**Product**
A small digital servo: it turns an output to the angle that a radio receiver commands, and holds it there. It comes with a loose horn for a pushrod.

**Who needs it**
Builders of model aircraft, small cars and hobby robots who run two-cell packs without a regulator and strip the gears of cheaper servos.

**Performance, at 8.4 V**
- Stall torque: 0.59 N m (6 kg cm).
- Lasting load: 1.5 kg pulling 10 mm from the axis, about 0.15 N m.
- Speed: 600 degrees a second.
- Travel: 90 degrees each way from neutral, for pulses of 0.5 to 2.5 ms.
- Works from 4.8 to 8.4 V.
- A blocked horn must not burn out the servo.

**Must fit**
- Panel opening 24 x 12 mm, with 2 mm fixing holes at 27.8 mm pitch.
- Aftermarket horns: 25-tooth spline, 4.9 mm across, M2.5 screw.
- Receiver: three-way socket at 2.54 mm pitch for 0.64 mm square pins.

**Size and mass**
- At most 18 mm deep below the panel.
- At most 36 mm from base to the top of the fitted horn's screw.
- At most 18 g with lead, without horn.
- Supplied horn: pushrod points from 6 mm or less to 13 mm or more from the axis.

**Environment**
Dry outdoor use, with dust and grass. No immersion.

**Volume and cost**
- 50,000 a year.
- Factory cost of US$7 or less, packed.

**The maker**
We make small moulded and turned mechanisms and place our own circuit boards. Our gear hobbing stops at module 0.3. In a moulded part, we can hold one seat to another only within a 0.1 mm zone.

# The design

**What the brief asks of the inside**

At stall, a pushrod 10 mm out pulls with 0.59 N m / 10 mm = 59 N. The horn's arm lies about 31 mm above the base, so this pull also tips the output. The opening limits the body to just under 24 x 12 mm; I take 23.4 x 11.5 mm. Width is the scarcest size, as it limits both motor and gears.

**1. The largest motor that the width takes**

A 10 mm can leaves side walls of about 0.6 mm. An 11 mm can would leave about 0.1 mm, so 10 mm it is. I choose a coreless motor, 10 x 12 mm, 3.8 ohms and 2.25 mN m/A. It stands upright, so all gears can be spur gears.

The board could lie under the motor, but with its components it needs about 3 mm. That would put the ears' underside at 19 mm, over the 18 mm limit. It lies beside the can instead, under the potentiometer, and the ears' underside stays at 16 mm.

**2. Four meshes on two gear axes**

At 1.8 A the motor gives 4.05 mN m. With 74% assumed efficiency, 0.59 N m needs a reduction of about 197:1.

- Three meshes would need 5.8:1 each. A 12-tooth pinion at module 0.2 would then drive a 14 mm wheel, wider than the body.
- Four meshes of 8:46, 12:46, 15:43 and 11:35 give 201:1. The largest wheel is 9.4 mm across, with about 0.12 mm to each side wall.

The first and third gears turn on a fixed pin, 5.4 mm from the motor and 5.8 mm from the output. The second turns on a spindle under the output wheel, which saves a third gear axis.

**3. Fine teeth without a hob**

At our hob's limit of module 0.3, the motor mesh holds 36 teeth in all: 8:28, or 3.5:1 instead of 5.75:1. So I use module 0.2, and 0.25 in the last mesh, and mould the wheels from steel powder. One moulding gives wheel and pinion together, which serves the cost aim at this volume.

The last mesh carries 0.59 N m / 4.11 mm base radius = 144 N. I estimate 700 MPa at its roots, so it is case-hardened 16MnCr5 with a 3.2 mm face. Brass would yield.

Seats in a 0.1 mm zone can bring centres 0.05 mm too close. That takes 2 x 0.05 x tan 20° = 0.036 mm of the 0.04 mm backlash and leaves 0.004 mm. The moulded teeth's errors and runout need more, so the backlash has to be reset from their tolerances before release. The pinions' basic rack has a dedendum of 1.4 modules, so that their roots clear the wheels' tips.

**4. An output in three pieces**

A one-piece steel output would need its spline and M2.5 thread made in a part that is then hardened. I split it:

- **Shaft:** brass, from drawn spline rod. Its 3.7 mm neck sees about 150 MPa at stall from twist and bending.
- **Wheel:** hardened steel, bonded on and driven by two unequal flats, so it fits one way only.
- **Spindle:** hardened 100Cr6, 1.8 mm, pressed 5 mm into the shaft.

**5. Plain bushes, far apart**

With horn pull and tooth force in the worst directions, the upper bearing takes about 176 N and the lower 95 N. Ball bearings that fit the turret have static ratings below that and cost more. I use a 5 x 7 x 2 mm sintered bronze bush above and a turned phosphor bronze one below. On their full bores they bear about 18 and 23 MPa; with the lead-ins taken off, 22 and 26 MPa.

The upper bush takes a pull on the spline. The lower bush's floor takes a push, so pressing on a horn pinches no gear. End play is 0.2 mm.

**6. Ends of travel**

A lug on the output wheel meets faces in the top case at 100 degrees each way, 10 beyond the command and 10 before the potentiometer's end. Each face has about 2.2 mm²: 0.59 N m / 4.05 mm / 2.2 mm² = 66 MPa at stall.

**7. Heat at a blocked horn**

At 1.8 A the winding makes 1.8² x 3.8 = 12.3 W. In one second that warms a 0.9 g copper rotor by about 35 K. The controller then folds back to 0.45 A, or 0.77 W, which still gives 0.45 x 2.25 x 201 x 0.74 = 150 mN m: the lasting load.

**8. A case split by function**

An aluminium middle would shed more heat, but at 0.77 W I expect to do without it, and it costs machining and grams. All three pieces are moulded PA6-GF30.

- **Top:** holds the upper bush, the pin, the stops and the ears, so the horn's side load reaches the panel directly.
- **Middle:** its 1.15 mm deck locates motor, pin and lower bush. One mould half forms all three seats.
- **Bottom:** closes the electronics and clamps the lead.

Half-lap lips locate the seams and slow dust.

**Making**

- Case and horn: injection moulded, with draft on the long walls.
- Compound gears and output wheel: metal injection moulded, then reamed or broached, hardened, and ground on the gears' bores and the wheel's journal.
- Motor pinion: drilled and parted off brass pinion rod.
- Shaft, spindle and lower bush: turned. The bush has a short knurl to hold it in the deck.
- Board: four layers, 9.9 x 9.2 x 0.8 mm, components on both sides.
- Bought: motor, 5 kilohm potentiometer, 1.2 x 12 mm dowel, upper bush, four 1.2 x 20 mm screws, horn screw, lead and socket.

**Wiring**

Motor and potentiometer pins go straight into the board, so the lead's three cores are the only wires. Tongue and notch leave 0.9 mm for the 1.1 mm cores and so grip them. In the channel down the end wall the lead stands up to 0.55 mm beyond the body's 23.4 mm length, against 0.6 mm of total clearance in the opening. Where it bends out of the notch it bulges further, and the soft silicone has to give as the servo goes in.

**Assembly and service**

1. Lay the top case upside down; press in upper bush and pin.
2. Press the spindle into the shaft, bond on the wheel, and drop the output in.
3. Stack the third, second and first gears, greased.
4. Press the lower bush into the middle case and lower that over pin and spindle.
5. Press the potentiometer onto the spindle's key and glue it to the deck.
6. Press the pinion on the motor; solder motor and lead to the board.
7. Insert this core, the 2.16 mm pinion passing through the 3 mm nose hole. Solder the potentiometer from the open underside.
8. Lay in the lead, fit the cover and drive four screws from below.
9. Store neutral and test.

The four screws open it for inspection. The glued core isn't meant for repair.

**Check against the brief**

- Stall torque 0.59 N m: 0.60 calculated at 8.4 V; to be tested. The motor's torque constant is high for its size and needs a sample test; if it falls short, the current limit must rise or the motor change. At 4.8 V the winding takes only 1.26 A, for about 0.42 N m.
- Lasting 0.15 N m: 0.15 calculated at 0.45 A; to be tested, with the temperature.
- 600 degrees a second: needs 20,100 rpm of a 35,000 rpm motor; to be tested under load.
- Travel: the stops at 100 degrees leave room for 90 each way; the firmware that sets it by the pulse isn't shown yet and is to be tested.
- Supply, 4.8 to 8.4 V: to be tested at both ends.
- Blocked horn: current limit planned in the same firmware; the winding's lasting temperature at 0.77 W is to be worked out, and both tested.
- Panel: the body and the fixing holes fit; the lead's bend exceeds the clearance unless squeezed, so the channel must be deepened at the notch, and passing it through the opening is to be tested.
- Spline and socket: met, with 25 teeth, 4.9 mm and M2.5, and three ways at 2.54 mm for 0.64 mm pins.
- Depth: met, 16 mm of 18.
- Height: met, 32.2 mm of 36, over the horn screw.
- Mass: 13 g planned, perhaps 16 g with all the wire; to be weighed.
- Horn: met, holes from 5 to 15 mm.
- Dust: lips only; to be tested.
- Cost: not costed; parts, work and packing have to be summed against US$7. Moulded case and gears, plain bushes and drawn rods serve it.

Weak spots: the last mesh's flanks, at an estimated 2,240 MPa at stall, lie over the 1,500 MPa or so that case-hardened steel endures. Work out how many stalls they last, widen the face if too few, and run a life test. Free play at the output is an estimated 1.1 degrees, and more where the seats lie wide. A stall with the pushrod in the horn's 5 mm hole pulls with 118 N and puts about 270 N on the upper bush and 130 N on the lower, so heavy loads belong further out. Less the lead-ins that is 34 and 36 MPa, still to be checked against the bronzes' limits.

design.py (build123d, millimetres) builds the pieces and their assembly, and ends with product, the parts list, where each made piece names the folder of its shop programs. Its other words: bodies: what moves as one, the first standing still; joins: how the copies of a body hold; joints: a tree, each at 0 in the pose drawn; stops: copies that meet at the end of a range; couples: gears, screws, belts and cables; cables: drawn only; order: each copy with the way it comes from, and how far; show: about six seconds of the product at work; beside: lies by the product; yearly: how many are made in a year; spec: the ratings, loads, sizes and flows of such a product; drives: what moves each axis; tools: tool points with their payload; tolerances: datums, sizes and fits that matter, by piece. Part 1 of 2:

FILE: design.py
"""Digital micro servo. The base's middle is the origin; the output and the lead are at the +x end."""
import functools
import math
from typing import NamedTuple

from build123d import *


# Case, outside
LENGTH, WIDTH, CORNER = 23.4, 11.5, 1.0
DRAFT, COVER_DRAFT = 0.55, 1.0  # for the moulds
LOWER_SEAM, UPPER_SEAM, SHOULDER, FLAT_TOP = 5.5, 16.0, 21.8, 22.3
RIM_STEP, EDGE_R, FINE_EDGE_R, EAR_BLEND = 0.5, 0.2, 0.15, 0.3
EAR_SPAN, EAR_T, EAR_PITCH, EAR_HOLE, EAR_SLOT = 32.2, 1.8, 27.8, 2.0, 1.3
TURRET_SHOULDER, TURRET_TOP, TURRET_R, LOBE_X, LOBE_R, WAIST_R = 25.0, 26.0, 5.8, 0.3, 3.7, 1.5
PANEL_X, PANEL_L, PANEL_W, PANEL_DEPTH, DIMPLE_D = -7.2, 5.8, 8.1, 0.25, 1.2
RECESS_H, RECESS_R = 0.6, 1.2
CHANNEL_W, CHANNEL_DEPTH, TONGUE_H = 4.6, 0.6, 0.4

# Axes; the gear pin stands under the lobe, the motor under the panel
OUTPUT_X = 5.8
CENTRES, MOTOR_CENTRES = 5.8, 5.4
SEAT_POSITION = 0.1  # the zone in which each axis' seat lies, from the gear pin's socket
PIN_X = OUTPUT_X - CENTRES
MOTOR_X = PIN_X - MOTOR_CENTRES
SWING, OVERTRAVEL = 90, 10  # the commanded travel each way from neutral, and how far beyond it the stops stand
STOP_ANGLE = SWING + OVERTRAVEL

# Case, inside: walls, half-lap seams, screw bosses, deck and seats
WALL, INSIDE_R, LIP_T, LIP_H, LIP_PLAY = 0.8, 0.25, 0.4, 0.6, 0.05
SIDE_LIP, SHORT_LIP, END_LIP = 17.0, 11.0, 5.4
SCREW_X, SCREW_Y, BOSS_R = 10.3, 4.35, 1.35
SCREW_D, SCREW_L, SCREW_THREAD, SCREW_HEAD_D, SCREW_HEAD_H = 1.2, 20.0, 6.0, 2.2, 0.55
CLEAR_D, PILOT_D, PILOT_TOP, HOLE_WAIST = 1.3, 1.0, 21.2, 13.0
CEILING = FLAT_TOP - PANEL_DEPTH - WALL
GEAR_ROOM_R, CORING_R, SOCKET_R = 4.8, 2.4, 1.35
RIB_T, MOTOR_RIB_H, POT_RIB_H, POT_RIB_PITCH, RIB_PLAY = 0.8, 5.0, 4.5, 2.4, 0.05
LEDGE_X, LEDGE_L, LEDGE_W, SEATING_PLAY = 0.8, 1.2, 0.8, 0.1
OUTPUT_HOLE = 5.25


class Gear(NamedTuple):
    """Involute teeth of 20 degrees; topped is what the tips are shortened by, and fillet and dedendum are the basic rack's, all in modules."""
    module: float
    teeth: int
    shift: float
    topped: float = 0.0
    pressure_angle: float = 20.0
    backlash: float = 0.02
    fillet: float = 0.38
    dedendum: float = 1.25

    @property
    def pitch_d(self):
        return self.module * self.teeth

    @property
    def tip_d(self):
        return round(self.pitch_d + 2 * self.module * (1 + self.shift - self.topped), 2)

    @property
    def root_d(self):
        return self.pitch_d + 2 * self.module * (self.shift - self.dedendum)


# Greased gear train, 201:1 in four meshes. The shift keeps the pinions' working flanks from undercut and leaves nearly a tooth's height of rim round the steel ones' bores.
DEEP_ROOT = 1.4  # the pinions' dedendum, as in ISO 53 profile D: the wheels' tips clear their fillets at the closest centres
MOTOR_PINION, FIRST_WHEEL = Gear(0.2, 8, 0.5, 0.1, backlash=0.01, dedendum=DEEP_ROOT), Gear(0.2, 46, -0.5, backlash=0.03)
FIRST_PINION, SECOND_WHEEL = Gear(0.2, 12, 0.5, 0.1, dedendum=DEEP_ROOT), Gear(0.2, 46, -0.5)
SECOND_PINION, THIRD_WHEEL = Gear(0.2, 15, 0.55, 0.05, dedendum=DEEP_ROOT), Gear(0.2, 43, -0.55)
THIRD_PINION, OUTPUT_WHEEL = Gear(0.25, 11, 0.5, 0.06, dedendum=DEEP_ROOT), Gear(0.25, 35, -0.3)
MESHES = [(MOTOR_PINION, FIRST_WHEEL), (FIRST_PINION, SECOND_WHEEL), (SECOND_PINION, THIRD_WHEEL), (THIRD_PINION, OUTPUT_WHEEL)]
STEPS = [wheel.teeth / pinion.teeth for pinion, wheel in MESHES]
FIRST_TURN = 180 / FIRST_PINION.teeth
MOTOR_TURN = 180 / MOTOR_PINION.teeth - FIRST_TURN * STEPS[0]

# Face widths and levels of the wheels, from the ceiling down
FIRST_W, SECOND_W, THIRD_W, OUTPUT_W = 0.6, 0.8, 1.4, 3.2
WHEEL_GAP, END_PLAY = 0.25, 0.2
OUTPUT_Z = CEILING - WHEEL_GAP - OUTPUT_W
THIRD_Z = OUTPUT_Z - WHEEL_GAP - THIRD_W
SECOND_Z = THIRD_Z - WHEEL_GAP - SECOND_W
FIRST_Z = SECOND_Z - WHEEL_GAP - FIRST_W
DECK_TOP = FIRST_Z - END_PLAY
FIRST_L, SECOND_L, THIRD_L = THIRD_Z - FIRST_Z, OUTPUT_Z - END_PLAY - SECOND_Z, CEILING - END_PLAY - THIRD_Z

# Coreless motor 1012; it stands over the cover's floor, beside the board, and its two pins reach out of the plastic end cap
MOTOR_D, MOTOR_L, NOSE_D, NOSE_H, MOTOR_SHAFT_D = 10.0, 12.0, 3.0, 0.8, 0.8
CAP_H, CAP_CHAMFER, TAB_REACH, TAB_PITCH, TAB_W = 1.5, 0.6, 6.4, 3.2, 0.4
MOTOR_PINION_L, MOTOR_PINION_Z, PINION_PRESS = 1.4, DECK_TOP, 0.015
DECK = WALL + SEATING_PLAY + MOTOR_L

# Gear pin, pressed into the lobe and shut in between the floors of its two sockets
PIN_D, PIN_L, PIN_Z, PIN_PRESS = 1.2, 12.0, DECK + SEATING_PLAY, 0.01
RUNNING_PLAY = 0.02

# The upper one is pressed into the turret, and takes a pull on the spline
BUSH_BORE, BUSH_D, BUSH_W, BUSH_Z, BUSH_PRESS = 5.0, 7.0, 2.0, 23.3, 0.03
# The lower one is pressed into the deck; the spindle's shoulder stands on its floor, which takes a push
FOOT_BUSH_D, FOOT_BUSH_L, FOOT_BUSH_FLOOR, FOOT_BUSH_HOLE = 3.4, 3.0, 0.7, 1.3
FOOT_BUSH_Z = DECK_TOP - FOOT_BUSH_L
FOOT_KNURL_L, FOOT_KNURL_DEPTH = 1.1, 0.1  # a straight knurl at its open end bites into the deck, and the plain part centres it

# Output shaft: 25-tooth micro servo spline, 4.9 across, tapped M2.5
SPLINE_TEETH, SPLINE_D, SPLINE_ROOT_D, SPLINE_LAND = 25, 4.9, 4.4, 0.12
SPLINE_TOP, SPLINE_CHAMFER = 29.7, 0.35
THREAD_D, THREAD_PITCH, COUNTERSINK_D = 2.5, 0.45, 3.1
THREAD_DEPTH, TAP_DRILL_DEPTH = 4.5, 5.5

# The hard output wheel is bonded on the brass shaft and driven by two unequal flats, which let it on one way only
WHEEL_SEAT_D, DRIVE_FLATS, BOND_GAP, HUB_D = 3.7, (1.5, 1.65), 0.025, 6.4
FLATS_L, FLATS_RELIEF = 5.5, 0.2  # the flats end under the horn screw's hole, and the wheel's so much sooner
STOP_W, STOP_REACH = 1.6, 4.7  # its stop lug

# Potentiometer with a hollow, floating rotor and three pins into the board; it carries no load
POT_W, POT_H, POT_CORNER, ROTOR_D, ROTOR_FLOAT = 8.0, 3.0, 2.5, 2.6, 0.1
ROTOR_END_FLOAT = END_PLAY  # each way, so that the rotor follows the output's end play
LUG_Y, LUG_PITCH, LUG_W = 3.3, 1.6, 0.4
POT_Z = FOOT_BUSH_Z - WALL

# Hardened spindle, pressed into the output shaft: it carries the second gear, and its flat turns the potentiometer
SPINDLE_D, SPINDLE_SEAT, SPINDLE_PRESS = 1.8, 5.0, 0.02
KEY_D, KEY_FLAT, KEY_L, KEY_GRIP = 1.2, 0.4, 4.0, 0.03
SPINDLE_Z = FOOT_BUSH_Z + FOOT_BUSH_FLOOR

# Circuit board, under the potentiometer and clear of the motor's can
BOARD_X0, BOARD_X1, BOARD_W, BOARD_T, BOARD_Z, BOARD_NOTCH_R = 0.1, 10.0, 9.2, 0.8, 2.0, 1.55
WIRE_HOLE, LEAD_PAD_X, LEAD_PAD_PITCH, PIN_PROUD = 0.7, 6.6, 1.4, 0.5
TABS = [(MOTOR_X + TAB_REACH, side * TAB_PITCH / 2) for side in (-1, 1)]
LUGS = [(OUTPUT_X + k * LUG_PITCH, LUG_Y) for k in (-1, 0, 1)]
LEAD_PADS = [(LEAD_PAD_X, k * LEAD_PAD_PITCH) for k in (-1, 0, 1)]

# Lead and JR socket: three ways at 2.54 for 0.64 square pins
CORE_D = 1.1
NIP = 0.9  # between tongue and notch, where the case grips the lead
LEAD_Z = LOWER_SEAM - TONGUE_H - NIP / 2
WAY_PITCH, PLUG_L, PLUG_W, PLUG_H = 2.54, 14.0, 7.9, 2.6
GRIP_L, GRIP_W, GRIP_H = 5.3, 8.4, 3.0
PLUG_PLACE = Location((37.9, -9.4, 0), (0, 0, 10))

# The lead as it lies tied in a hank: x, y, z of its middle core, and the degrees that the ribbon has twisted since the last place
LEAD_WAY = [
    # Out over the socket and through the hank
    (16.7, 0.5, 1.3, 0), (20.5, 0.2, 1.4, -10), (23.8, -0.1, 3, 10), (26.9, -0.5, 5.1, 0),
    (31, -0.4, 6.9, 10), (37.2, 2.1, 7.5, -25), (46.9, 7.9, 10.5, -10), (52.3, 11.7, 9.6, -20),
    # Far loop
    (54.3, 14.9, 11.1, -5), (56.2, 17.4, 13, 15), (59.2, 19.2, 13.3, 5), (62.3, 19.3, 11.3, -15),
    (62.8, 17.9, 7.9, -20), (59.4, 15.9, 5.2, -25), (55.2, 13.2, 5.1, -50), (51.2, 10.4, 4.2, -45),
    # Near loop
    (46.5, 9, 2.7, -15), (41.9, 7.8, 0.9, -25), (36.8, 8, 0.8, -15), (32, 7.3, 1, 20), (29.9, 5.5, 3.8, -15), (30, 4.9, 7, -10),
    (32, 4.5, 8.9, -5), (37.4, 5.2, 9.4, -30), (49.3, 10.2, 5.3, -15), (53.7, 19.5, 3.3, -35),
    # First turn round the hank
    (59.6, 17, 1.6, -10), (54.9, 9.6, 3.3, -10), (49.9, 6.3, 12.9, 30), (51.1, 14.3, 9.6, -15),
    (54, 16.7, 6.6, 15), (54.6, 15.8, 3.6, -5), (53.9, 12.9, 2.4, 0),
    # Second turn
    (48.9, 3.2, 9.7, 25), (46.4, 3.9, 12.3, 5), (44.9, 6.9, 12.5, 10), (45.7, 10.5, 9.2, 10), (48, 13.9, 3.7, 5), (50.1, 9.9, 1.1, 0),
    # Third turn, down to the socket
    (47.2, 4.4, 4.4, 5), (43.3, 0.8, 8.4, 0), (40, 2, 11.9, 15), (37.7, 5.7, 11.8, 35), (36.4, 8.2, 7.8, 35), (36.2, 7.7, 3.4, -5),
]
FAN_OUT = (1.25, 1.75)  # the cores' pitch at the last two places, where they are parted

# Two-arm horn, supplied loose; it lies behind the case with its screw
HORN_REACH, HORN_TIP_W, HORN_ROOT_W, HORN_T, HORN_CORNER, HORN_BLEND = 17.0, 3.9, 6.0, 1.6, 1.5, 2.5
HORN_HUB_D, HORN_H, HORN_SOCKET, HORN_BORE_D, HORN_BORE_H = 7.0, 4.4, 2.6, 4.9, 1.0
HORN_HOLES, HORN_HOLE_D = (5, 7, 9, 11, 13, 15), 1.0
HORN_GRIP, HORN_GRIP_EVERY = 0.03, 5  # the socket has the spline's size, and every fifth groove is so much tighter
HORN_SCREW_L, HORN_SCREW_HEAD_D, HORN_SCREW_HEAD_H = 4.0, 4.5, 1.7
HORN_PLACE, HORN_SCREW_PLACE = Location((16, 21, HORN_H), (180, 0, -53)), Location((5, 18, HORN_SCREW_HEAD_H), (180, 0, 0))

UP = (Align.CENTER, Align.CENTER, Align.MIN)
CORNERS = [(sx, sy) for sx in (-1, 1) for sy in (-1, 1)]
SCREWS = [(sx * SCREW_X, sy * SCREW_Y) for sx, sy in CORNERS]


def lean(height, angle=DRAFT):
    return height * math.tan(math.radians(angle))


SEAM_INSET = lean(UPPER_SEAM - LOWER_SEAM)


def level(z):
    return Plane.XY.offset(z)


def edges_at(builder, z):
    return builder.edges().filter_by_position(Axis.Z, z - 0.001, z + 0.001)


def drafted(sketch, wide_z, narrow_z, angle=DRAFT):
    """The sketch at wide_z, extruded up or down to narrow_z with draft."""
    way = math.copysign(1, narrow_z - wide_z)
    with BuildPart(mode=Mode.PRIVATE) as prisms:
        for face in (level(wide_z) * sketch).faces():
            with BuildPart() as prism:
                extrude(face, abs(narrow_z - wide_z), dir=(0, 0, way))
                draft([side for side in prism.faces() if abs(side.normal_at().Z) < 0.5], Plane((0, 0, wide_z), z_dir=(0, 0, way)), angle)
    return prisms.part


def discs(d, *centres):
    with BuildSketch(mode=Mode.PRIVATE) as sketch:
        with Locations(*centres):
            Circle(d / 2)
    return sketch.sketch


def pads(length, width, *centres, r=0.0):
    with BuildSketch(mode=Mode.PRIVATE) as sketch:
        with Locations(*centres):
            RectangleRounded(length, width, r) if r else Rectangle(length, width)
    return sketch.sketch


def plan(inset=0.0):
    """The case's outline."""
    return pads(LENGTH - 2 * inset, WIDTH - 2 * inset, (0, 0), r=max(CORNER - inset, 0.4))


def corner_blocks(r):
    """Four blocks that fill the corners, each rounded to r about its screw."""
    size = 5.0
    return pads(size, size, *[(sx * (SCREW_X - r + size / 2), sy * (SCREW_Y - r + size / 2)) for sx, sy in CORNERS], r=r)


def room(inset, mouth, floor, angle=DRAFT):
    """The room inside the walls and between the screw bosses, drafted from its mouth to its floor."""
    with BuildPart(mode=Mode.PRIVATE) as space:
        add(drafted(pads(LENGTH - 2 * inset, WIDTH - 2 * inset, (0, 0)), mouth, floor, angle))
        add(drafted(corner_blocks(BOSS_R + lean(abs(floor - mouth), angle)), floor, mouth, angle), mode=Mode.SUBTRACT)
        upright = [edge for edge in space.edges() if edge.bounding_box().size.Z > 0.1]
        in_corners = [edge for edge in upright if abs(edge.center().X) > SCREW_X + 0.1 or abs(edge.center().Y) > SCREW_Y + 0.1]
        fillet([*in_corners, *edges_at(space, floor)], INSIDE_R)
    return space.part


def turret_plan(inset=0.0):
    """Turret and lobe, blended at the waist."""
    big, small, apart = TURRET_R + WAIST_R, LOBE_R + WAIST_R, OUTPUT_X - LOBE_X
    along = (apart**2 + small**2 - big**2) / (2 * apart)
    waist, turret, lobe = Vector(LOBE_X + along, math.sqrt(small**2 - along**2)), Vector(OUTPUT_X, 0), Vector(LOBE_X, 0)
    a = turret + (waist - turret).normalized() * (TURRET_R - inset)
    b = lobe + (waist - lobe).normalized() * (LOBE_R - inset)
    with BuildSketch(mode=Mode.PRIVATE) as sketch:
        with BuildLine():
            ThreePointArc((a.X, -a.Y), (OUTPUT_X + TURRET_R - inset, 0), a)
            RadiusArc(a, b, WAIST_R + inset)
            ThreePointArc(b, (LOBE_X - LOBE_R + inset, 0), (b.X, -b.Y))
            RadiusArc((b.X, -b.Y), (a.X, -a.Y), WAIST_R + inset)
        make_face()
    return sketch.sketch


def lips(z, inset, play=0.0):
    """The half lap of a seam: lips along the sides and ends, or with play the rebates that take them. The lower seam's leave room for the motor and the lead."""
    length, width = (size - 2 * (inset + WALL - LIP_T - play) for size in (LENGTH, WIDTH))
    side, end = (SIDE_LIP, length) if z == UPPER_SEAM else (SHORT_LIP, length / 2)
    outlines = pads(side + 6 * play, width, ((SIDE_LIP - side) / 2, 0)), pads(end, END_LIP + 6 * play, ((end - length) / 2, 0))
    return [drafted(sketch, z, z + LIP_H + 3 * play, 5) for sketch in outlines]


def motor_pocket(floor, angle=DRAFT):
    """The motor's room, which scallops the side walls, from the lower seam up or down to its floor."""
    return drafted(discs(MOTOR_D + 2 * RIB_PLAY + 2 * lean(abs(floor - LOWER_SEAM), angle), (MOTOR_X, 0)), LOWER_SEAM, floor, angle)


def polar(r, angle):
    return r * math.cos(angle), r * math.sin(angle)


def spline_outline(grip=0.0):
    """The corners of the spline's straight-flanked teeth; grip narrows some of them for the horn's socket."""
    step, half_land = 2 * math.pi / SPLINE_TEETH, SPLINE_LAND / SPLINE_D
    corners = []
    for k in range(SPLINE_TEETH):
        tight = grip * (k % HORN_GRIP_EVERY == 0)
        for d, angle in ((SPLINE_ROOT_D, half_land - step / 2), (SPLINE_D, -half_land), (SPLINE_D, half_land), (SPLINE_ROOT_D, step / 2 - half_land)):
            corners.append(polar(d / 2 - tight, k * step + angle))
    return corners


def teeth_plan(gear):
    """A gear's outline with a tooth on +x: involute flanks, and the root fillets that the basic rack's round tip leaves."""
    alpha, step = math.radians(gear.pressure_angle), 2 * math.pi / gear.teeth
    pitch_r, root_r, tip_r, fillet_r = gear.pitch_d / 2, gear.root_d / 2, gear.tip_d / 2, gear.fillet * gear.module
    thickness = gear.module * (math.pi / 2 + 2 * gear.shift * math.tan(alpha)) - gear.backlash
    involute = lambda angle: math.tan(angle) - angle
    half = lambda r: thickness / (2 * pitch_r) + involute(alpha) - involute(math.acos(pitch_r * math.cos(alpha) / r))
    centre_up = root_r + fillet_r - pitch_r
    centre_along = thickness / 2 - centre_up * math.tan(alpha) + fillet_r / math.cos(alpha)

    def on_fillet(slope):
        along, up = centre_along - fillet_r * math.cos(slope), centre_up - fillet_r * math.sin(slope)
        lead = up / math.tan(slope)
        return math.hypot(lead, pitch_r + up), (along - lead) / pitch_r + math.atan2(lead, pitch_r + up)

    root = [on_fillet(math.radians(slope)) for slope in (90, 60, 40, 28, gear.pressure_angle)]
    form_r = root[-1][0]
    flank = [root[-1], *[(r, half(r)) for r in (form_r + (tip_r - form_r) * f for f in (0.12, 0.35, 0.65, 1))]]
    with BuildLine(mode=Mode.PRIVATE) as tooth:
        for side in (-1, 1):
            for curve in (root, flank):
                Spline([polar(r, side * angle) for r, angle in curve])
        ThreePointArc(*[polar(tip_r, side * half(tip_r)) for side in (-1, 0, 1)])
        ThreePointArc(*[polar(root_r, angle) for angle in (root[0][1], step / 2, step - root[0][1])])
    return Face(Wire([edge.rotate(Axis.Z, math.degrees(k * step)) for k in range(gear.teeth) for edge in tooth.edges()]))


def turned(profile):
    """The solid that a closed profile of (diameter, z) gives about z."""
    with BuildPart(mode=Mode.PRIVATE) as solid:
        with BuildSketch(Plane.XZ):
            Polygon(*[(d / 2, z) for d, z in profile], align=None)
        revolve(axis=Axis.Z)
    return solid.part


def between_flats(play=0.0):
    """The strip between the output shaft's drive flats; the deeper one is toward +y."""
    near, far = DRIVE_FLATS
    return pads(HUB_D, near + far + 2 * play, (0, (near - far) / 2))


def wheel_bore(play=BOND_GAP):
    return discs(WHEEL_SEAT_D + 2 * play, (0, 0)) & between_flats(play)


@functools.cache
def top_case_skin():
    """The top case as one solid: body with its stepped rim, ears, turret and label panel."""
    ear_top = UPPER_SEAM + EAR_T
    with BuildPart(mode=Mode.PRIVATE) as turret:
        add(drafted(turret_plan(), SHOULDER - 1, TURRET_SHOULDER))
        fillet(edges_at(turret, TURRET_SHOULDER), EDGE_R)
        add(drafted(plan(SEAM_INSET), UPPER_SEAM, TURRET_TOP), mode=Mode.INTERSECT)
        add(drafted(turret_plan(RIM_STEP), TURRET_SHOULDER - EDGE_R, TURRET_TOP, 2))
        fillet(edges_at(turret, TURRET_TOP), 1.5 * EDGE_R)
    with BuildPart(mode=Mode.PRIVATE) as body:
        add(drafted(plan(SEAM_INSET), UPPER_SEAM, SHOULDER))
        fillet(edges_at(body, SHOULDER), EDGE_R)
        add(drafted(plan(SEAM_INSET + RIM_STEP), SHOULDER, FLAT_TOP, 5))
        fillet(edges_at(body, FLAT_TOP), EDGE_R)
        add(drafted(pads(PANEL_L, PANEL_W, (PANEL_X, 0), r=0.8), FLAT_TOP, FLAT_TOP - PANEL_DEPTH, 15), mode=Mode.SUBTRACT)
        fillet(body.faces().sort_by(Axis.Z)[-1].inner_wires()[0].edges(), FINE_EDGE_R)
        add(drafted(discs(DIMPLE_D, (PANEL_X, 0)), FLAT_TOP - PANEL_DEPTH, FLAT_TOP - PANEL_DEPTH - 0.15, 30), mode=Mode.SUBTRACT)
    with BuildPart(mode=Mode.PRIVATE) as blend:  # at the ears' roots; it runs out at the body's corners
        add(body.part)
        extrude(level(UPPER_SEAM) * pads(EAR_SPAN, 2 * WIDTH, (0, 0)), EAR_T)
        fillet([edge for edge in edges_at(blend, ear_top) if edge.length < LENGTH and abs(edge.center().X) < EAR_PITCH / 2], EAR_BLEND)
        add(drafted(pads(EAR_SPAN, WIDTH - 2 * (SEAM_INSET + EDGE_R), (0, 0)), ear_top, ear_top + EAR_BLEND, 30), mode=Mode.INTERSECT)
    with BuildPart(mode=Mode.PRIVATE) as skin:
        add(drafted(pads(EAR_SPAN, WIDTH - 2 * SEAM_INSET, (0, 0), r=CORNER), UPPER_SEAM, ear_top))
        with BuildSketch(level(UPPER_SEAM)):
            with GridLocations(EAR_PITCH, 0, 2, 1):
                Circle(EAR_HOLE / 2)
            with GridLocations(EAR_SPAN, 0, 2, 1):
                Rectangle(EAR_SPAN - EAR_PITCH, EAR_SLOT)
        extrude(amount=EAR_T, mode=Mode.SUBTRACT)
        fillet(skin.edges().filter_by(lambda e: abs(e.center().X) > EAR_SPAN / 2 - 0.1 and abs(e.center().Y) < EAR_SLOT and e.length > EAR_T - 0.1), EDGE_R)
        fillet(edges_at(skin, ear_top), FINE_EDGE_R)
        add([body.part, turret.part, blend.part])
    return skin.part


def make_top_case():
    seat_d, seat_top = BUSH_D - BUSH_PRESS, BUSH_Z + BUSH_W
    with BuildSketch() as sweep:  # the stop lug's way; its two ends are the stops
        with Locations((OUTPUT_X, 0)):
            Circle(GEAR_ROOM_R)
        beyond = [(OUTPUT_X - STOP_W / 2 / math.sin(math.radians(STOP_ANGLE)), 0)]
        beyond += [Vector(beyond[0]) + Vector(polar(2 * GEAR_ROOM_R, math.radians(angle))) for angle in (STOP_ANGLE, 180, -STOP_ANGLE)]
        Polygon(*beyond, align=None, mode=Mode.SUBTRACT)
    with BuildSketch() as coring:  # round the pin's socket in the lobe
        SlotArc(CenterArc((PIN_X, 0), (CORING_R + SOCKET_R) / 2, 80, 200, mode=Mode.PRIVATE), CORING_R - SOCKET_R)
    with BuildPart() as case:
        add(top_case_skin())
        # Gear room and seam rebates
        add(room(SEAM_INSET + WALL, UPPER_SEAM, CEILING), mode=Mode.SUBTRACT)
        add(lips(UPPER_SEAM, SEAM_INSET, LIP_PLAY), mode=Mode.SUBTRACT)
        add(drafted(sweep.sketch, CEILING - INSIDE_R, BUSH_Z), mode=Mode.SUBTRACT)
        add(drafted(coring.sketch, CEILING, TURRET_SHOULDER - EDGE_R), mode=Mode.SUBTRACT)
        # Seat of the upper bush with its lead-in, under the output's hole
        with Locations((OUTPUT_X, 0)):
            add(turned([(0, CEILING), (BUSH_D + 0.1, CEILING), (BUSH_D + 0.05, BUSH_Z - 0.1), (seat_d, BUSH_Z + 0.2), (seat_d, seat_top),
                        (OUTPUT_HOLE, seat_top), (OUTPUT_HOLE, TURRET_TOP), (0, TURRET_TOP)]), mode=Mode.SUBTRACT)
        # Gear pin's socket and the screws' pilot holes
        with Locations((PIN_X, 0)):
            add(blind_hole(PIN_D - PIN_PRESS, CEILING, PIN_Z + PIN_L), mode=Mode.SUBTRACT)
        with Locations(*SCREWS):
            add(blind_hole(PILOT_D, UPPER_SEAM, PILOT_TOP), mode=Mode.SUBTRACT)
    return case.part


def blind_hole(d, mouth, floor):
    """A cored hole with a lead-in at its mouth."""
    lead = math.copysign(0.3, floor - mouth)
    return turned([(0, mouth), (d + 0.3, mouth), (d, mouth + lead), (d, floor), (0, floor)])


def make_middle_case():
    inside_x, inside_y = LENGTH / 2 - WALL, WIDTH / 2 - WALL
    motor_r, pot_r, boss_d = MOTOR_D / 2 + RIB_PLAY, POT_W / 2 + RIB_PLAY, FOOT_BUSH_D + 2 * WALL
    motor_rib = pads(inside_x + 0.2 + MOTOR_X - motor_r, RIB_T, ((MOTOR_X - motor_r - inside_x - 0.2) / 2, 0))
    pot_ribs = pads(RIB_T, inside_y + 0.2 - pot_r, *[(OUTPUT_X + sx * POT_RIB_PITCH / 2, sy * (inside_y + 0.2 + pot_r) / 2) for sx, sy in CORNERS])
    with BuildPart() as case:
        add(drafted(plan(), LOWER_SEAM, UPPER_SEAM))
        # Tongue that nips the lead and keys the bottom cover
        add(drafted(pads(WALL, CHANNEL_W - 0.1, (LENGTH / 2 - WALL / 2, 0)), LOWER_SEAM, LOWER_SEAM - TONGUE_H, 3))
        # Seam lips and rebates, and the rooms over and under the deck
        add(lips(UPPER_SEAM, SEAM_INSET))
        add(room(SEAM_INSET + WALL, UPPER_SEAM + LIP_H, DECK_TOP), mode=Mode.SUBTRACT)
        add(room(WALL, LOWER_SEAM, DECK), mode=Mode.SUBTRACT)
        add(lips(LOWER_SEAM, 0, LIP_PLAY), mode=Mode.SUBTRACT)
        # Bosses and seats of the three axes; one half of the mould forms all three
        add(drafted(discs(2 * SOCKET_R, (PIN_X, 0)), DECK, DECK - WALL))
        add(motor_pocket(DECK), mode=Mode.SUBTRACT)
        add(drafted(discs(2 * SOCKET_R, (PIN_X, 0)), DECK_TOP, FIRST_Z, 10))
        add(drafted(discs(boss_d, (OUTPUT_X, 0)), DECK, POT_Z))
        with Locations((PIN_X, 0)):
            add(blind_hole(PIN_D, FIRST_Z, DECK), mode=Mode.SUBTRACT)
        with Locations((OUTPUT_X, 0)):
            add(blind_hole(FOOT_BUSH_D - BUSH_PRESS, DECK_TOP, FOOT_BUSH_Z), mode=Mode.SUBTRACT)
        add(drafted(discs(SPINDLE_D, (OUTPUT_X, 0)), FOOT_BUSH_Z, POT_Z), mode=Mode.SUBTRACT)
        with Locations((MOTOR_X, 0)):
            add(blind_hole(NOSE_D + RUNNING_PLAY, DECK, DECK_TOP), mode=Mode.SUBTRACT)
        # Collar that carries the second gear, open toward the first wheel
        with BuildSketch(mode=Mode.PRIVATE) as collar:
            with Locations((OUTPUT_X, 0)):
                Circle(FOOT_BUSH_D / 2 + 0.2 + WALL)
                Circle(FOOT_BUSH_D / 2 + 0.2, mode=Mode.SUBTRACT)
            with Locations((PIN_X, 0)):
                Circle(FIRST_WHEEL.tip_d / 2 + WHEEL_GAP, mode=Mode.SUBTRACT)
        add(drafted(collar.sketch, DECK_TOP, SECOND_Z))
        # Ribs that steady the motor and key the potentiometer
        add(drafted(motor_rib, DECK, DECK - MOTOR_RIB_H))
        add(drafted(pot_ribs, DECK, DECK - POT_RIB_H))
        # Screw holes, cored from both ends
        lower, upper = (CLEAR_D + 2 * lean(abs(seam - HOLE_WAIST)) for seam in (LOWER_SEAM, UPPER_SEAM))
        with Locations(*SCREWS):
            add(turned([(0, LOWER_SEAM), (lower, LOWER_SEAM), (CLEAR_D, HOLE_WAIST), (upper, UPPER_SEAM), (0, UPPER_SEAM)]), mode=Mode.SUBTRACT)
    return case.part


def make_bottom_cover():
    back, ledge_top = LENGTH / 2 - CHANNEL_DEPTH, BOARD_Z - SEATING_PLAY
    with BuildPart() as pocket:
        add(motor_pocket(WALL, COVER_DRAFT))
        chamfer(edges_at(pocket, WALL), CAP_CHAMFER)
    with BuildPart() as inside:
        add(room(WALL - lean(LIP_H, COVER_DRAFT), LOWER_SEAM + LIP_H, WALL, COVER_DRAFT))
        add(drafted(pads(LENGTH, 2 * WIDTH, (back - WALL + LENGTH / 2, 0)), WALL, LOWER_SEAM + LIP_H), mode=Mode.SUBTRACT)
        add(drafted(corner_blocks(RECESS_R + WALL), WALL, ledge_top, COVER_DRAFT), mode=Mode.SUBTRACT)
        add(drafted(pads(LEDGE_L, 2 * LEDGE_W, *[(LEDGE_X, side * (WIDTH / 2 - WALL)) for side in (-1, 1)]), WALL, ledge_top, COVER_DRAFT), mode=Mode.SUBTRACT)
        add(pocket.part)
    with BuildPart() as cover:
        add(drafted(plan(), LOWER_SEAM, 0, COVER_DRAFT))
        # Seam lips, room, and ledges under the board's four corners
        add(lips(LOWER_SEAM, 0))
        add(inside.part, mode=Mode.SUBTRACT)
        # Recesses for the screw heads, and the lead's channel and notch
        add(drafted(corner_blocks(RECESS_R), 0, RECESS_H, 3), mode=Mode.SUBTRACT)
        add(drafted(pads(4 * CHANNEL_DEPTH, CHANNEL_W, (back + 2 * CHANNEL_DEPTH, 0)), 0, LOWER_SEAM), mode=Mode.SUBTRACT)
        add(drafted(pads(4 * WALL, CHANNEL_W + 0.2, (back, 0)), LOWER_SEAM, LEAD_Z - NIP / 2), mode=Mode.SUBTRACT)
        add(drafted(discs(CLEAR_D + 2 * lean(LOWER_SEAM - RECESS_H), *SCREWS), LOWER_SEAM, RECESS_H), mode=Mode.SUBTRACT)
    return cover.part


PIN_BORE, SPINDLE_BORE, MOTOR_PINION_BORE = PIN_D + RUNNING_PLAY, SPINDLE_D + RUNNING_PLAY, MOTOR_SHAFT_D - PINION_PRESS


def moulded_gear(wheel, width, pinion, length, bore):
    """Wheel and pinion in one piece of injection-moulded, case-hardened steel, as the shop has no hob under module 0.3"""
    with BuildPart() as gear:
        extrude(teeth_plan(wheel), width)
        extrude(teeth_plan(pinion), length)
        Hole(bore / 2)
    return gear.part


def make_first_gear(bore=PIN_BORE):
    return moulded_gear(FIRST_WHEEL, FIRST_W, FIRST_PINION, FIRST_L, bore)


def make_second_gear(bore=SPINDLE_BORE):
    return moulded_gear(SECOND_WHEEL, SECOND_W, SECOND_PINION, SECOND_L, bore)


def make_third_gear(bore=PIN_BORE):
    return moulded_gear(THIRD_WHEEL, THIRD_W, THIRD_PINION, THIRD_L, bore)


def make_motor_pinion():
    """A slice of brass pinion rod, which yields to its press fit."""
    with BuildPart() as pinion:
        extrude(teeth_plan(MOTOR_PINION), MOTOR_PINION_L)
        Hole(MOTOR_PINION_BORE / 2)
    return pinion.part


# Levels on the output, above the wheel's underside
OUTPUT_L, SPLINE_FOOT, JOURNAL_FOOT = SPLINE_TOP - OUTPUT_Z, BUSH_Z + BUSH_W - OUTPUT_Z, BUSH_Z - END_PLAY - OUTPUT_Z
JOURNAL_D, SPINDLE_HOLE = BUSH_BORE - RUNNING_PLAY, SPINDLE_D - SPINDLE_PRESS


def output_shaft_blank():
    """The shaft's turned seat, (diameter, z) from its foot up to the spline."""
    return [(WHEEL_SEAT_D - 0.3, 0), (WHEEL_SEAT_D, 0.3), (WHEEL_SEAT_D, SPLINE_FOOT), (SPLINE_D + 0.1, SPLINE_FOOT)]


def make_output_shaft():
    core_d, drilled = THREAD_D - THREAD_PITCH, OUTPUT_L - TAP_DRILL_DEPTH
    tip = [(SPLINE_D + 0.1, OUTPUT_L - SPLINE_CHAMFER - 0.05), (SPLINE_D - 2 * SPLINE_CHAMFER - 0.1, OUTPUT_L + 0.05), (0, OUTPUT_L + 0.05)]
    with BuildPart() as shaft:
        with BuildSketch():
            Polygon(*spline_outline(), align=None)
        extrude(amount=OUTPUT_L)
        add(turned([(0, 0), *output_shaft_blank(), *tip]), mode=Mode.INTERSECT)
        # Countersunk M2.5 for the horn screw
        add(turned([(0, OUTPUT_L), (COUNTERSINK_D, OUTPUT_L), (THREAD_D, OUTPUT_L - (COUNTERSINK_D - THREAD_D) / 2), (THREAD_D, OUTPUT_L - THREAD_DEPTH),
                    (core_d, OUTPUT_L - THREAD_DEPTH), (core_d, drilled), (0, drilled - 0.3 * core_d)]), mode=Mode.SUBTRACT)
        # Reamed seat for the spindle, and the wheel's drive flats
        add(blind_hole(SPINDLE_HOLE, 0, SPINDLE_SEAT), mode=Mode.SUBTRACT)
        extrude(discs(SPLINE_D, (0, 0)) - between_flats(), FLATS_L, mode=Mode.SUBTRACT)
    return shaft.part


def make_output_wheel(play=BOND_GAP, journal_d=JOURNAL_D):
    """Teeth, hub with the stop lug toward +x, and the journal that runs in the upper bush."""
    with BuildSketch(level(OUTPUT_W)) as hub:
        Rectangle(STOP_REACH, STOP_W, align=(Align.MIN, Align.CENTER))
        Circle(STOP_REACH, mode=Mode.INTERSECT)
        Circle(HUB_D / 2)
    with BuildPart() as wheel:
        extrude(teeth_plan(OUTPUT_WHEEL), OUTPUT_W)
        extrude(hub.sketch, JOURNAL_FOOT - OUTPUT_W)
        add(turned([(0, JOURNAL_FOOT), (journal_d, JOURNAL_FOOT), (journal_d, SPLINE_FOOT - 0.3), (journal_d - 0.3, SPLINE_FOOT), (0, SPLINE_FOOT)]))
        extrude(wheel_bore(play), SPLINE_FOOT, mode=Mode.SUBTRACT)
        # Round seat for the shaft's neck, over the flats
        with Locations((0, 0, FLATS_L - FLATS_RELIEF)):
            Cylinder(WHEEL_SEAT_D / 2 + BOND_GAP, SPLINE_FOOT, align=UP, mode=Mode.SUBTRACT)
    return wheel.part


SPINDLE_L = OUTPUT_Z + SPINDLE_SEAT - SPINDLE_Z


def make_output_spindle():
    """The thrust shoulder is z = 0, with the key under it."""
    with BuildPart() as spindle:
        add(turned([(0, -KEY_L), (KEY_D - 0.5, -KEY_L), (KEY_D, 0.4 - KEY_L), (KEY_D, 0), (SPINDLE_D, 0),
                    (SPINDLE_D, SPINDLE_L - 0.3), (SPINDLE_D - 0.3, SPINDLE_L), (0, SPINDLE_L)]))
        with Locations((KEY_FLAT, 0, -FOOT_BUSH_FLOOR)):
            Box(KEY_D, KEY_D, KEY_L, align=(Align.MIN, Align.CENTER, Align.MAX), mode=Mode.SUBTRACT)
    return spindle.part


def make_lower_bush():
    with BuildPart() as bush:
        add(turned([(0, 0), (FOOT_BUSH_D - 0.3, 0), (FOOT_BUSH_D, 0.3), (FOOT_BUSH_D, FOOT_BUSH_L), (0, FOOT_BUSH_L)]))
        add(blind_hole(SPINDLE_BORE, FOOT_BUSH_L, FOOT_BUSH_FLOOR), mode=Mode.SUBTRACT)
        Hole(FOOT_BUSH_HOLE / 2)
    return bush.part


def make_horn():
    """Hub on z = 0, arms along x."""
    side = [(HORN_REACH, HORN_TIP_W / 2), (0, HORN_ROOT_W / 2), (-HORN_REACH, HORN_TIP_W / 2)]
    with BuildSketch() as arms:
        Polygon(*side, *[(-x, -y) for x, y in side], align=None)
        Circle(HORN_HUB_D / 2)
        fillet([corner for corner in arms.vertices() if abs(corner.X) < HORN_HUB_D], HORN_BLEND)
        fillet([corner for corner in arms.vertices() if abs(corner.X) > HORN_HUB_D], HORN_CORNER)
    with BuildPart() as horn:
        add(drafted(arms.sketch, HORN_H, HORN_H - HORN_T, 1.5))
        add(drafted(discs(HORN_HUB_D - 4 * lean(HORN_T, 1.5), (0, 0)), HORN_H - HORN_T, 0, 1.5))
        # Socket for the 25-tooth spline with its lead-in
        with BuildSketch():
            Polygon(*spline_outline(HORN_GRIP), align=None)
        extrude(amount=HORN_SOCKET, mode=Mode.SUBTRACT)
        Cone(SPLINE_D / 2 + 0.1, SPLINE_ROOT_D / 2 - 0.05, 0.4, align=UP, mode=Mode.SUBTRACT)
        add(drafted(discs(HORN_BORE_D, (0, 0)), HORN_H, HORN_H - HORN_BORE_H, 3), mode=Mode.SUBTRACT)
        Hole(THREAD_D / 2 + 0.05)
        with Locations(*[(s * x, 0) for x in HORN_HOLES for s in (-1, 1)]):
            Hole(HORN_HOLE_D / 2)
    return horn.part


def make_board():
    with BuildPart() as board:
        with BuildSketch():
            with Locations(((BOARD_X0 + BOARD_X1) / 2, 0)):
                Rectangle(BOARD_X1 - BOARD_X0, BOARD_W)
            add(corner_blocks(BOARD_NOTCH_R), mode=Mode.SUBTRACT)
            with Locations(*TABS, *LUGS, *LEAD_PADS):
                Circle(WIRE_HOLE / 2, mode=Mode.SUBTRACT)
        extrude(amount=BOARD_T)
    return board.part


def make_motor():
    """Can with nose and magnet, and end cap with two cranked pins and a hole to back up the shaft; the front face is z = 0."""
    bore, cap_top, crank = MOTOR_SHAFT_D + 0.02, CAP_H - MOTOR_L, BOARD_Z - PIN_PROUD - TAB_W / 2 - DECK
    with BuildPart() as motor:
        add(turned([(bore, NOSE_H), (NOSE_D - 0.3, NOSE_H), (NOSE_D, NOSE_H - 0.15), (NOSE_D, 0), (MOTOR_D - 0.6, 0), (MOTOR_D, -0.3),
                    (MOTOR_D, CAP_CHAMFER - MOTOR_L), (MOTOR_D - 2 * CAP_CHAMFER, -MOTOR_L), (bore, -MOTOR_L), (bore, cap_top), (MOTOR_D - 1, cap_top),
                    (MOTOR_D - 1, -0.5), (MOTOR_D - 2.8, -0.5), (MOTOR_D - 2.8, 3 - MOTOR_L), (bore, 3 - MOTOR_L)]))
        with Locations(*[(x - MOTOR_X + TAB_W / 2, y, crank) for x, y in TABS]):
            Box(2.4, TAB_W, TAB_W, align=(Align.MAX, Align.CENTER, Align.MIN))
            Box(TAB_W, TAB_W, TAB_W / 2 + BOARD_T + 2 * PIN_PROUD, align=(Align.MAX, Align.CENTER, Align.MIN))
    return motor.part


def make_motor_rotor():
    """Shaft with its cup winding and commutator."""
    top, foot = MOTOR_PINION_Z + MOTOR_PINION_L - DECK, 2.9 - MOTOR_L
    with BuildPart() as rotor:
        add(turned([(0, top), (MOTOR_SHAFT_D - 0.2, top), (MOTOR_SHAFT_D, top - 0.1), (MOTOR_SHAFT_D, foot), (MOTOR_D - 2.5, foot), (MOTOR_D - 2.5, -0.9),
                    (MOTOR_D - 1.3, -0.9), (MOTOR_D - 1.3, foot - 0.6), (1.4, foot - 0.6), (1.4, CAP_H + 0.05 - MOTOR_L), (0, CAP_H + 0.05 - MOTOR_L)]))
    return rotor.part


def pot_rotor_profile(play=0.0, end_play=0.0):
    """Hub and wiper disc, (diameter, z), or with play their room in the body."""
    hub, disc, upper, lower = ROTOR_D + 2 * play, POT_W - 2 + 2 * play, end_play - 0.9, 0.9 - POT_H - end_play
    top, bottom = (0, -POT_H) if play else (-0.1 - ROTOR_END_FLOAT, 0.1 - POT_H)
    return [(0, top), (hub, top), (hub, upper), (disc, upper), (disc, lower), (hub, lower), (hub, bottom), (0, bottom)]


def make_potentiometer():
    """Body with three pins along one side, so that the board takes it one way only; its top is z = 0."""
    with BuildPart() as pot:
        extrude(pads(POT_W, POT_W, (0, 0), r=POT_CORNER), -POT_H)
        chamfer(edges_at(pot, 0), 0.3)
        add(turned(pot_rotor_profile(ROTOR_FLOAT, ROTOR_END_FLOAT)), mode=Mode.SUBTRACT)
        with Locations(*[(x - OUTPUT_X, y, -POT_H) for x, y in LUGS]):
            Box(LUG_W, LUG_W, POT_Z - POT_H - BOARD_Z + PIN_PROUD, align=(Align.CENTER, Align.CENTER, Align.MAX))
    return pot.part


def make_potentiometer_rotor():
    """Acetal hub whose D-hole springs onto the spindle's ground key."""
    with BuildPart() as rotor:
        add(turned(pot_rotor_profile()))
        with BuildSketch():
            Circle((KEY_D - KEY_GRIP) / 2)
            with Locations((KEY_FLAT - KEY_GRIP / 2, 0)):
                Rectangle(KEY_D, 2 * KEY_D, align=(Align.MIN, Align.CENTER), mode=Mode.SUBTRACT)
        extrude(amount=-POT_H, mode=Mode.SUBTRACT)
        with Locations((0, 0, -ROTOR_END_FLOAT)):
            add(turned([(0, 0), (KEY_D + 0.4, 0), (KEY_D - 0.6, -0.5), (0, -0.5)]), mode=Mode.SUBTRACT)
    return rotor.part


def make_upper_bush():
    with BuildPart() as bush:
        Cylinder(BUSH_D / 2, BUSH_W, align=UP)
        Hole(BUSH_BORE / 2)
        chamfer(bush.edges().filter_by(GeomType.CIRCLE), 0.1)
    return bush.part


def make_gear_pin():
    with BuildPart() as pin:
        Cylinder(PIN_D / 2, PIN_L, align=UP)
        chamfer(pin.edges().filter_by(GeomType.CIRCLE), PIN_D / 10)
    return pin.part


def pan_screw(d, length, head_d, head_h):
    """Pan head with a cross recess on z = 0, the shank toward -z."""
    with BuildPart() as screw:
        Cylinder(head_d / 2, head_h, align=UP)
        fillet(edges_at(screw, head_h), 0.4 * head_h)
        add(turned([(0, 0), (d, 0), (d, d / 4 - length), (0.6 * d, -length), (0, -length)]))
        with BuildPart(mode=Mode.SUBTRACT):
            with BuildSketch(level(0)):
                Rectangle(head_d, d / 4)
                Rectangle(d / 4, head_d)
            extrude(amount=head_h)
            Cone(0.1 * head_d, 0.3 * head_d, head_h, align=UP, mode=Mode.INTERSECT)
    return screw.part


def make_case_screw():
    return pan_screw(SCREW_D, SCREW_L, SCREW_HEAD_D, SCREW_HEAD_H)


def make_horn_screw():
    return pan_screw(THREAD_D, HORN_SCREW_L, HORN_SCREW_HEAD_D, HORN_SCREW_HEAD_H)


WAYS = [k * WAY_PITCH for k in (-1, 0, 1)]
CAVITY, NOSE_WALL, CONTACT_L, LANCE_Y = 1.7, 0.9, 11.0, 5.0


def make_socket_housing():
    """Lies on z = 0; the mouths are at y = 0, the lead enters from +y."""
    with BuildPart() as housing:
        Box(PLUG_W, PLUG_L, PLUG_H, align=(Align.CENTER, Align.MIN, Align.MIN))
        chamfer(housing.edges().filter_by(Axis.Y).group_by(Axis.Z)[-1], 0.3)
        chamfer(housing.faces().sort_by(Axis.Y)[0].edges(), 0.2)
        with Locations((0, PLUG_L - GRIP_L, 0)):
            Box(GRIP_W, GRIP_L, GRIP_H, align=(Align.CENTER, Align.MIN, Align.MIN))
        for x in WAYS:
            with BuildSketch(Plane.XZ):
                with Locations((x, PLUG_H / 2)):
                    Rectangle(1.6, 1.6)
            with BuildSketch(Plane.XZ.offset(-0.4)):
                with Locations((x, PLUG_H / 2)):
                    Rectangle(1.0, 1.0)
            loft(mode=Mode.SUBTRACT)
            with Locations((x, 0, PLUG_H / 2)):
                Box(1.0, PLUG_L, 1.0, align=(Align.CENTER, Align.MIN, Align.CENTER), mode=Mode.SUBTRACT)
            # Cavity for the contact, and the window in which its lance catches
            with Locations((x, NOSE_WALL, PLUG_H / 2)):
                Box(CAVITY, PLUG_L, CAVITY, align=(Align.CENTER, Align.MIN, Align.CENTER), mode=Mode.SUBTRACT)
            with Locations((x, LANCE_Y, 0)):
                Box(1.2, 2.5, PLUG_H / 2, align=(Align.CENTER, Align.MAX, Align.MIN), mode=Mode.SUBTRACT)
    return housing.part


def make_socket_contact():
    """Box receptacle, lance and crimp barrel along y."""
    side = CAVITY - 0.04
    with BuildPart() as contact:
        with BuildSketch(Plane.XZ):
            Rectangle(side, side)
            Rectangle(0.7, 0.7, mode=Mode.SUBTRACT)
        extrude(amount=-CONTACT_L / 2)
        with Locations((0, 0, -side / 2)):
            Box(0.8, CONTACT_L, 0.2, align=(Align.CENTER, Align.MIN, Align.MIN))
        with BuildSketch(Plane.XZ.offset(-CONTACT_L)):
            Circle(side / 2 - 0.02)
            Circle(CORE_D / 2, mode=Mode.SUBTRACT)
        extrude(amount=CONTACT_L / 3)
        with BuildSketch(Plane.YZ):
            Polygon((LANCE_Y - NOSE_WALL - 1.5, -side / 2), (LANCE_Y - NOSE_WALL, -side / 2 - 0.35), (LANCE_Y - NOSE_WALL, -side / 2), align=None)
        extrude(amount=0.4, both=True)
    return contact.part

if __name__ == "__main__":
    screw, contact = make_case_screw(), make_socket_contact()
    assembly = Compound(children=[
        Location((0, 0, 0)) * make_middle_case(),  # Middle case-1
        Location((0, 0, 0)) * make_top_case(),  # Top case-1
        Location((0, 0, 0)) * make_bottom_cover(),  # Bottom cover-1
        *[Location((x, y, RECESS_H), (180, 0, 0)) * screw for x, y in SCREWS],  # Case screw
        Location((MOTOR_X, 0, DECK)) * make_motor(),  # Motor-1
        Location((MOTOR_X, 0, DECK)) * make_motor_rotor(),  # Motor rotor-1
        Location((MOTOR_X, 0, MOTOR_PINION_Z), MOTOR_TURN) * make_motor_pinion(),  # Motor pinion-1
        Location((PIN_X, 0, PIN_Z)) * make_gear_pin(),  # Gear pin-1
        Location((PIN_X, 0, FIRST_Z), FIRST_TURN) * make_first_gear(),  # First gear-1
        Location((OUTPUT_X, 0, SECOND_Z)) * make_second_gear(),  # Second gear-1
        Location((PIN_X, 0, THIRD_Z)) * make_third_gear(),  # Third gear-1
        Location((OUTPUT_X, 0, OUTPUT_Z)) * make_output_wheel(),  # Output wheel-1
        Location((OUTPUT_X, 0, OUTPUT_Z)) * make_output_shaft(),  # Output shaft-1
        Location((OUTPUT_X, 0, SPINDLE_Z)) * make_output_spindle(),  # Output spindle-1
        Location((OUTPUT_X, 0, BUSH_Z)) * make_upper_bush(),  # Upper bush-1
        Location((OUTPUT_X, 0, FOOT_BUSH_Z)) * make_lower_bush(),  # Lower bush-1
        Location((OUTPUT_X, 0, POT_Z)) * make_potentiometer(),  # Potentiometer-1
        Location((OUTPUT_X, 0, POT_Z)) * make_potentiometer_rotor(),  # Potentiometer rotor-1
        Location((0, 0, BOARD_Z)) * make_board(),  # Board-1
        PLUG_PLACE * make_socket_housing(),  # Socket housing-1
        *[PLUG_PLACE * Location((x, NOSE_WALL, PLUG_H / 2)) * contact for x in WAYS],  # Socket contact
        HORN_PLACE * make_horn(),  # Horn-1
        HORN_SCREW_PLACE * make_horn_screw(),  # Horn screw-1
    ])


def heading(before, here, after):
    return ((here - before).normalized() + (after - here).normalized()).normalized()


def lead_core(side, finish):
    """One core of the lead, from its pad on the board through the notch and the hank into its contact; side is -1, 0 or 1."""
    ahead, inward = Vector(1, 0, 0), Plane(PLUG_PLACE).y_dir * -1
    on_pad = [Vector(LEAD_PAD_X + x, side * LEAD_PAD_PITCH, BOARD_Z + BOARD_T + CORE_D / 2) for x in (0, 0.4)]
    in_notch = [Vector(LENGTH / 2 - x, side * CORE_D, LEAD_Z) for x in (CHANNEL_DEPTH + WALL, CHANNEL_DEPTH - 0.1)]
    in_socket = [(PLUG_PLACE * Pos(side * WAY_PITCH, y, PLUG_H / 2)).position for y in (PLUG_L + 0.2, CONTACT_L - 2)]
    middle = [Vector(in_notch[1].X, 0, LEAD_Z), *[Vector(row[:3]) for row in LEAD_WAY], (PLUG_PLACE * Pos(0, PLUG_L + 0.2, PLUG_H / 2)).position]
    pitches = [CORE_D] * (len(LEAD_WAY) - len(FAN_OUT)) + list(FAN_OUT)
    across, free = Vector(0, 1, 0), [in_notch[1]]
    for k, (row, pitch) in enumerate(zip(LEAD_WAY, pitches)):
        along = heading(*middle[k:k + 3])
        across = (across - along * across.dot(along)).normalized().rotate(Axis((0, 0, 0), along), row[3])
        free.append(middle[k + 1] + across * side * pitch)
    free.append(in_socket[0])
    way = [*[(place, ahead) for place in on_pad + in_notch], *[(free[k + 1], heading(*free[k:k + 3])) for k in range(len(LEAD_WAY))],
           *[(place, inward) for place in in_socket]]
    return {"d": CORE_D, "finish": finish, "through": [["case", list(place), list(along)] for place, along in way]}


def hinge(name, body, x, **more):
    return {"name": name, "type": "hinge", "on": "case", "moves": body, "at": [x, 0, UPPER_SEAM], "axis": [0, 0, 1], **more}


CASE_PLASTIC = {"material": "PA6-GF30", "finish": "#38383c plastic"}
GEAR_STEEL = {"material": "case-hardening steel 16MnCr5", "finish": "steel"}
BRASS = {"material": "brass C360", "finish": "brass"}
MOTOR = "coreless DC motor 1012, 8.4 V, 3.8 Ohm, 2.25 mNm/A, 35000 rpm"
POTENTIOMETER = f"servo potentiometer 5 kOhm, 220 degrees, hollow rotor for a 1.2 D-shaft, {2 * ROTOR_END_FLOAT} end float"
SOCKET = "JR servo socket, 3 ways at 2.54, 3 A"
STALL_TORQUE = 0.59  # N m: the rated 6 kg cm
ABOVE, BELOW = [0, 0, 1], [0, 0, -1]

product = {
    "name": "Digital micro servo",
    "yearly": 50000,
    "pieces": {
        "Top case": {"folder": "top_case", **CASE_PLASTIC},
        "Middle case": {"folder": "middle_case", **CASE_PLASTIC},
        "Bottom cover": {"folder": "bottom_cover", **CASE_PLASTIC},
        "Motor pinion": {"folder": "motor_pinion", **BRASS},
        "First gear": {"folder": "first_gear", **GEAR_STEEL},
        "Second gear": {"folder": "second_gear", **GEAR_STEEL},
        "Third gear": {"folder": "third_gear", **GEAR_STEEL},
        "Output wheel": {"folder": "output_wheel", **GEAR_STEEL},
        "Output shaft": {"folder": "output_shaft", **BRASS},
        "Output spindle": {"folder": "output_spindle", "material": "bearing steel 100Cr6", "finish": "steel"},
        "Lower bush": {"folder": "lower_bush", "material": "phosphor bronze", "finish": "bronze"},
        "Board": {"folder": "board", "material": "FR4", "finish": "green plastic"},
        "Horn": {"folder": "horn", "material": "PA6-GF30", "finish": "white plastic"},
        "Case screw": {"bought": "pan head tapping screw 1.2x20", "material": "steel", "finish": "nickel", "grams": 0.18,
                       "threads": [{"male": True, "d": SCREW_D, "pitch": -0.35, "from": [0, 0, SCREW_THREAD - SCREW_L], "to": [0, 0, -SCREW_L]}]},
        "Horn screw": {"bought": "pan head screw M2.5x4, JIS B 1111, with locking patch", "material": "steel", "finish": "nickel", "grams": 0.3,
                       "threads": [{"male": True, "d": THREAD_D, "pitch": THREAD_PITCH, "from": [0, 0, 0], "to": [0, 0, -HORN_SCREW_L]}]},
        "Gear pin": {"bought": "hardened dowel pin 1.2x12", "material": "bearing steel 100Cr6", "finish": "steel", "grams": 0.11},
        "Upper bush": {"bought": "oil-filled sintered bronze bush 5x7x2", "material": "sintered bronze", "finish": "bronze", "grams": 0.25},
        "Motor": {"bought": MOTOR, "material": "steel", "finish": "nickel", "grams": 3.5},
        "Motor rotor": {"bought": MOTOR, "material": "copper", "finish": "copper", "grams": 0.9},
        "Potentiometer": {"bought": POTENTIOMETER, "material": "PBT-GF30", "finish": "#3f9b5a plastic", "grams": 0.3},
        "Potentiometer rotor": {"bought": POTENTIOMETER, "material": "acetal (POM)", "finish": "black plastic", "grams": 0.06},
        "Socket housing": {"bought": SOCKET, "material": "PBT-GF30", "finish": "#303034 plastic", "grams": 0.25},
        "Socket contact": {"bought": SOCKET, "material": "phosphor bronze", "finish": "gold", "grams": 0.05},
    },
    "bodies": {
        "case": ["Middle case-1"],
        "output": ["Output shaft-1", "Output wheel-1", "Output spindle-1", "Potentiometer rotor-1"],
        "third gear": ["Third gear-1"],
        "second gear": ["Second gear-1"],
        "first gear": ["First gear-1"],
        "rotor": ["Motor rotor-1", "Motor pinion-1"],
    },
    # The glue is retaining compound on the output shaft, and epoxy in the deck.
    "joins": [
        ["Motor pinion-1", "Motor rotor-1", "press"],
        ["Output wheel-1", "Output shaft-1", "glue"],
        ["Output spindle-1", "Output shaft-1", "press"],
        ["Potentiometer rotor-1", "Output spindle-1", "press"],
        ["Upper bush-1", "Top case-1", "press"],
        ["Lower bush-1", "Middle case-1", "press"],
        ["Gear pin-1", "Top case-1", "press"],
        ["Potentiometer-1", "Middle case-1", "glue"],
        ["Motor-1", "Middle case-1", "glue"],
        ["Board-1", "Motor-1", "solder"],
        ["Board-1", "Potentiometer-1", "solder"],
    ],
    "joints": [
        hinge("output", "output", OUTPUT_X, range=[-SWING, SWING]),
        hinge("third gear", "third gear", PIN_X),
        hinge("second gear", "second gear", OUTPUT_X),  # it runs on the spindle, which turns with the output
        hinge("first gear", "first gear", PIN_X),
        hinge("rotor", "rotor", MOTOR_X),
    ],
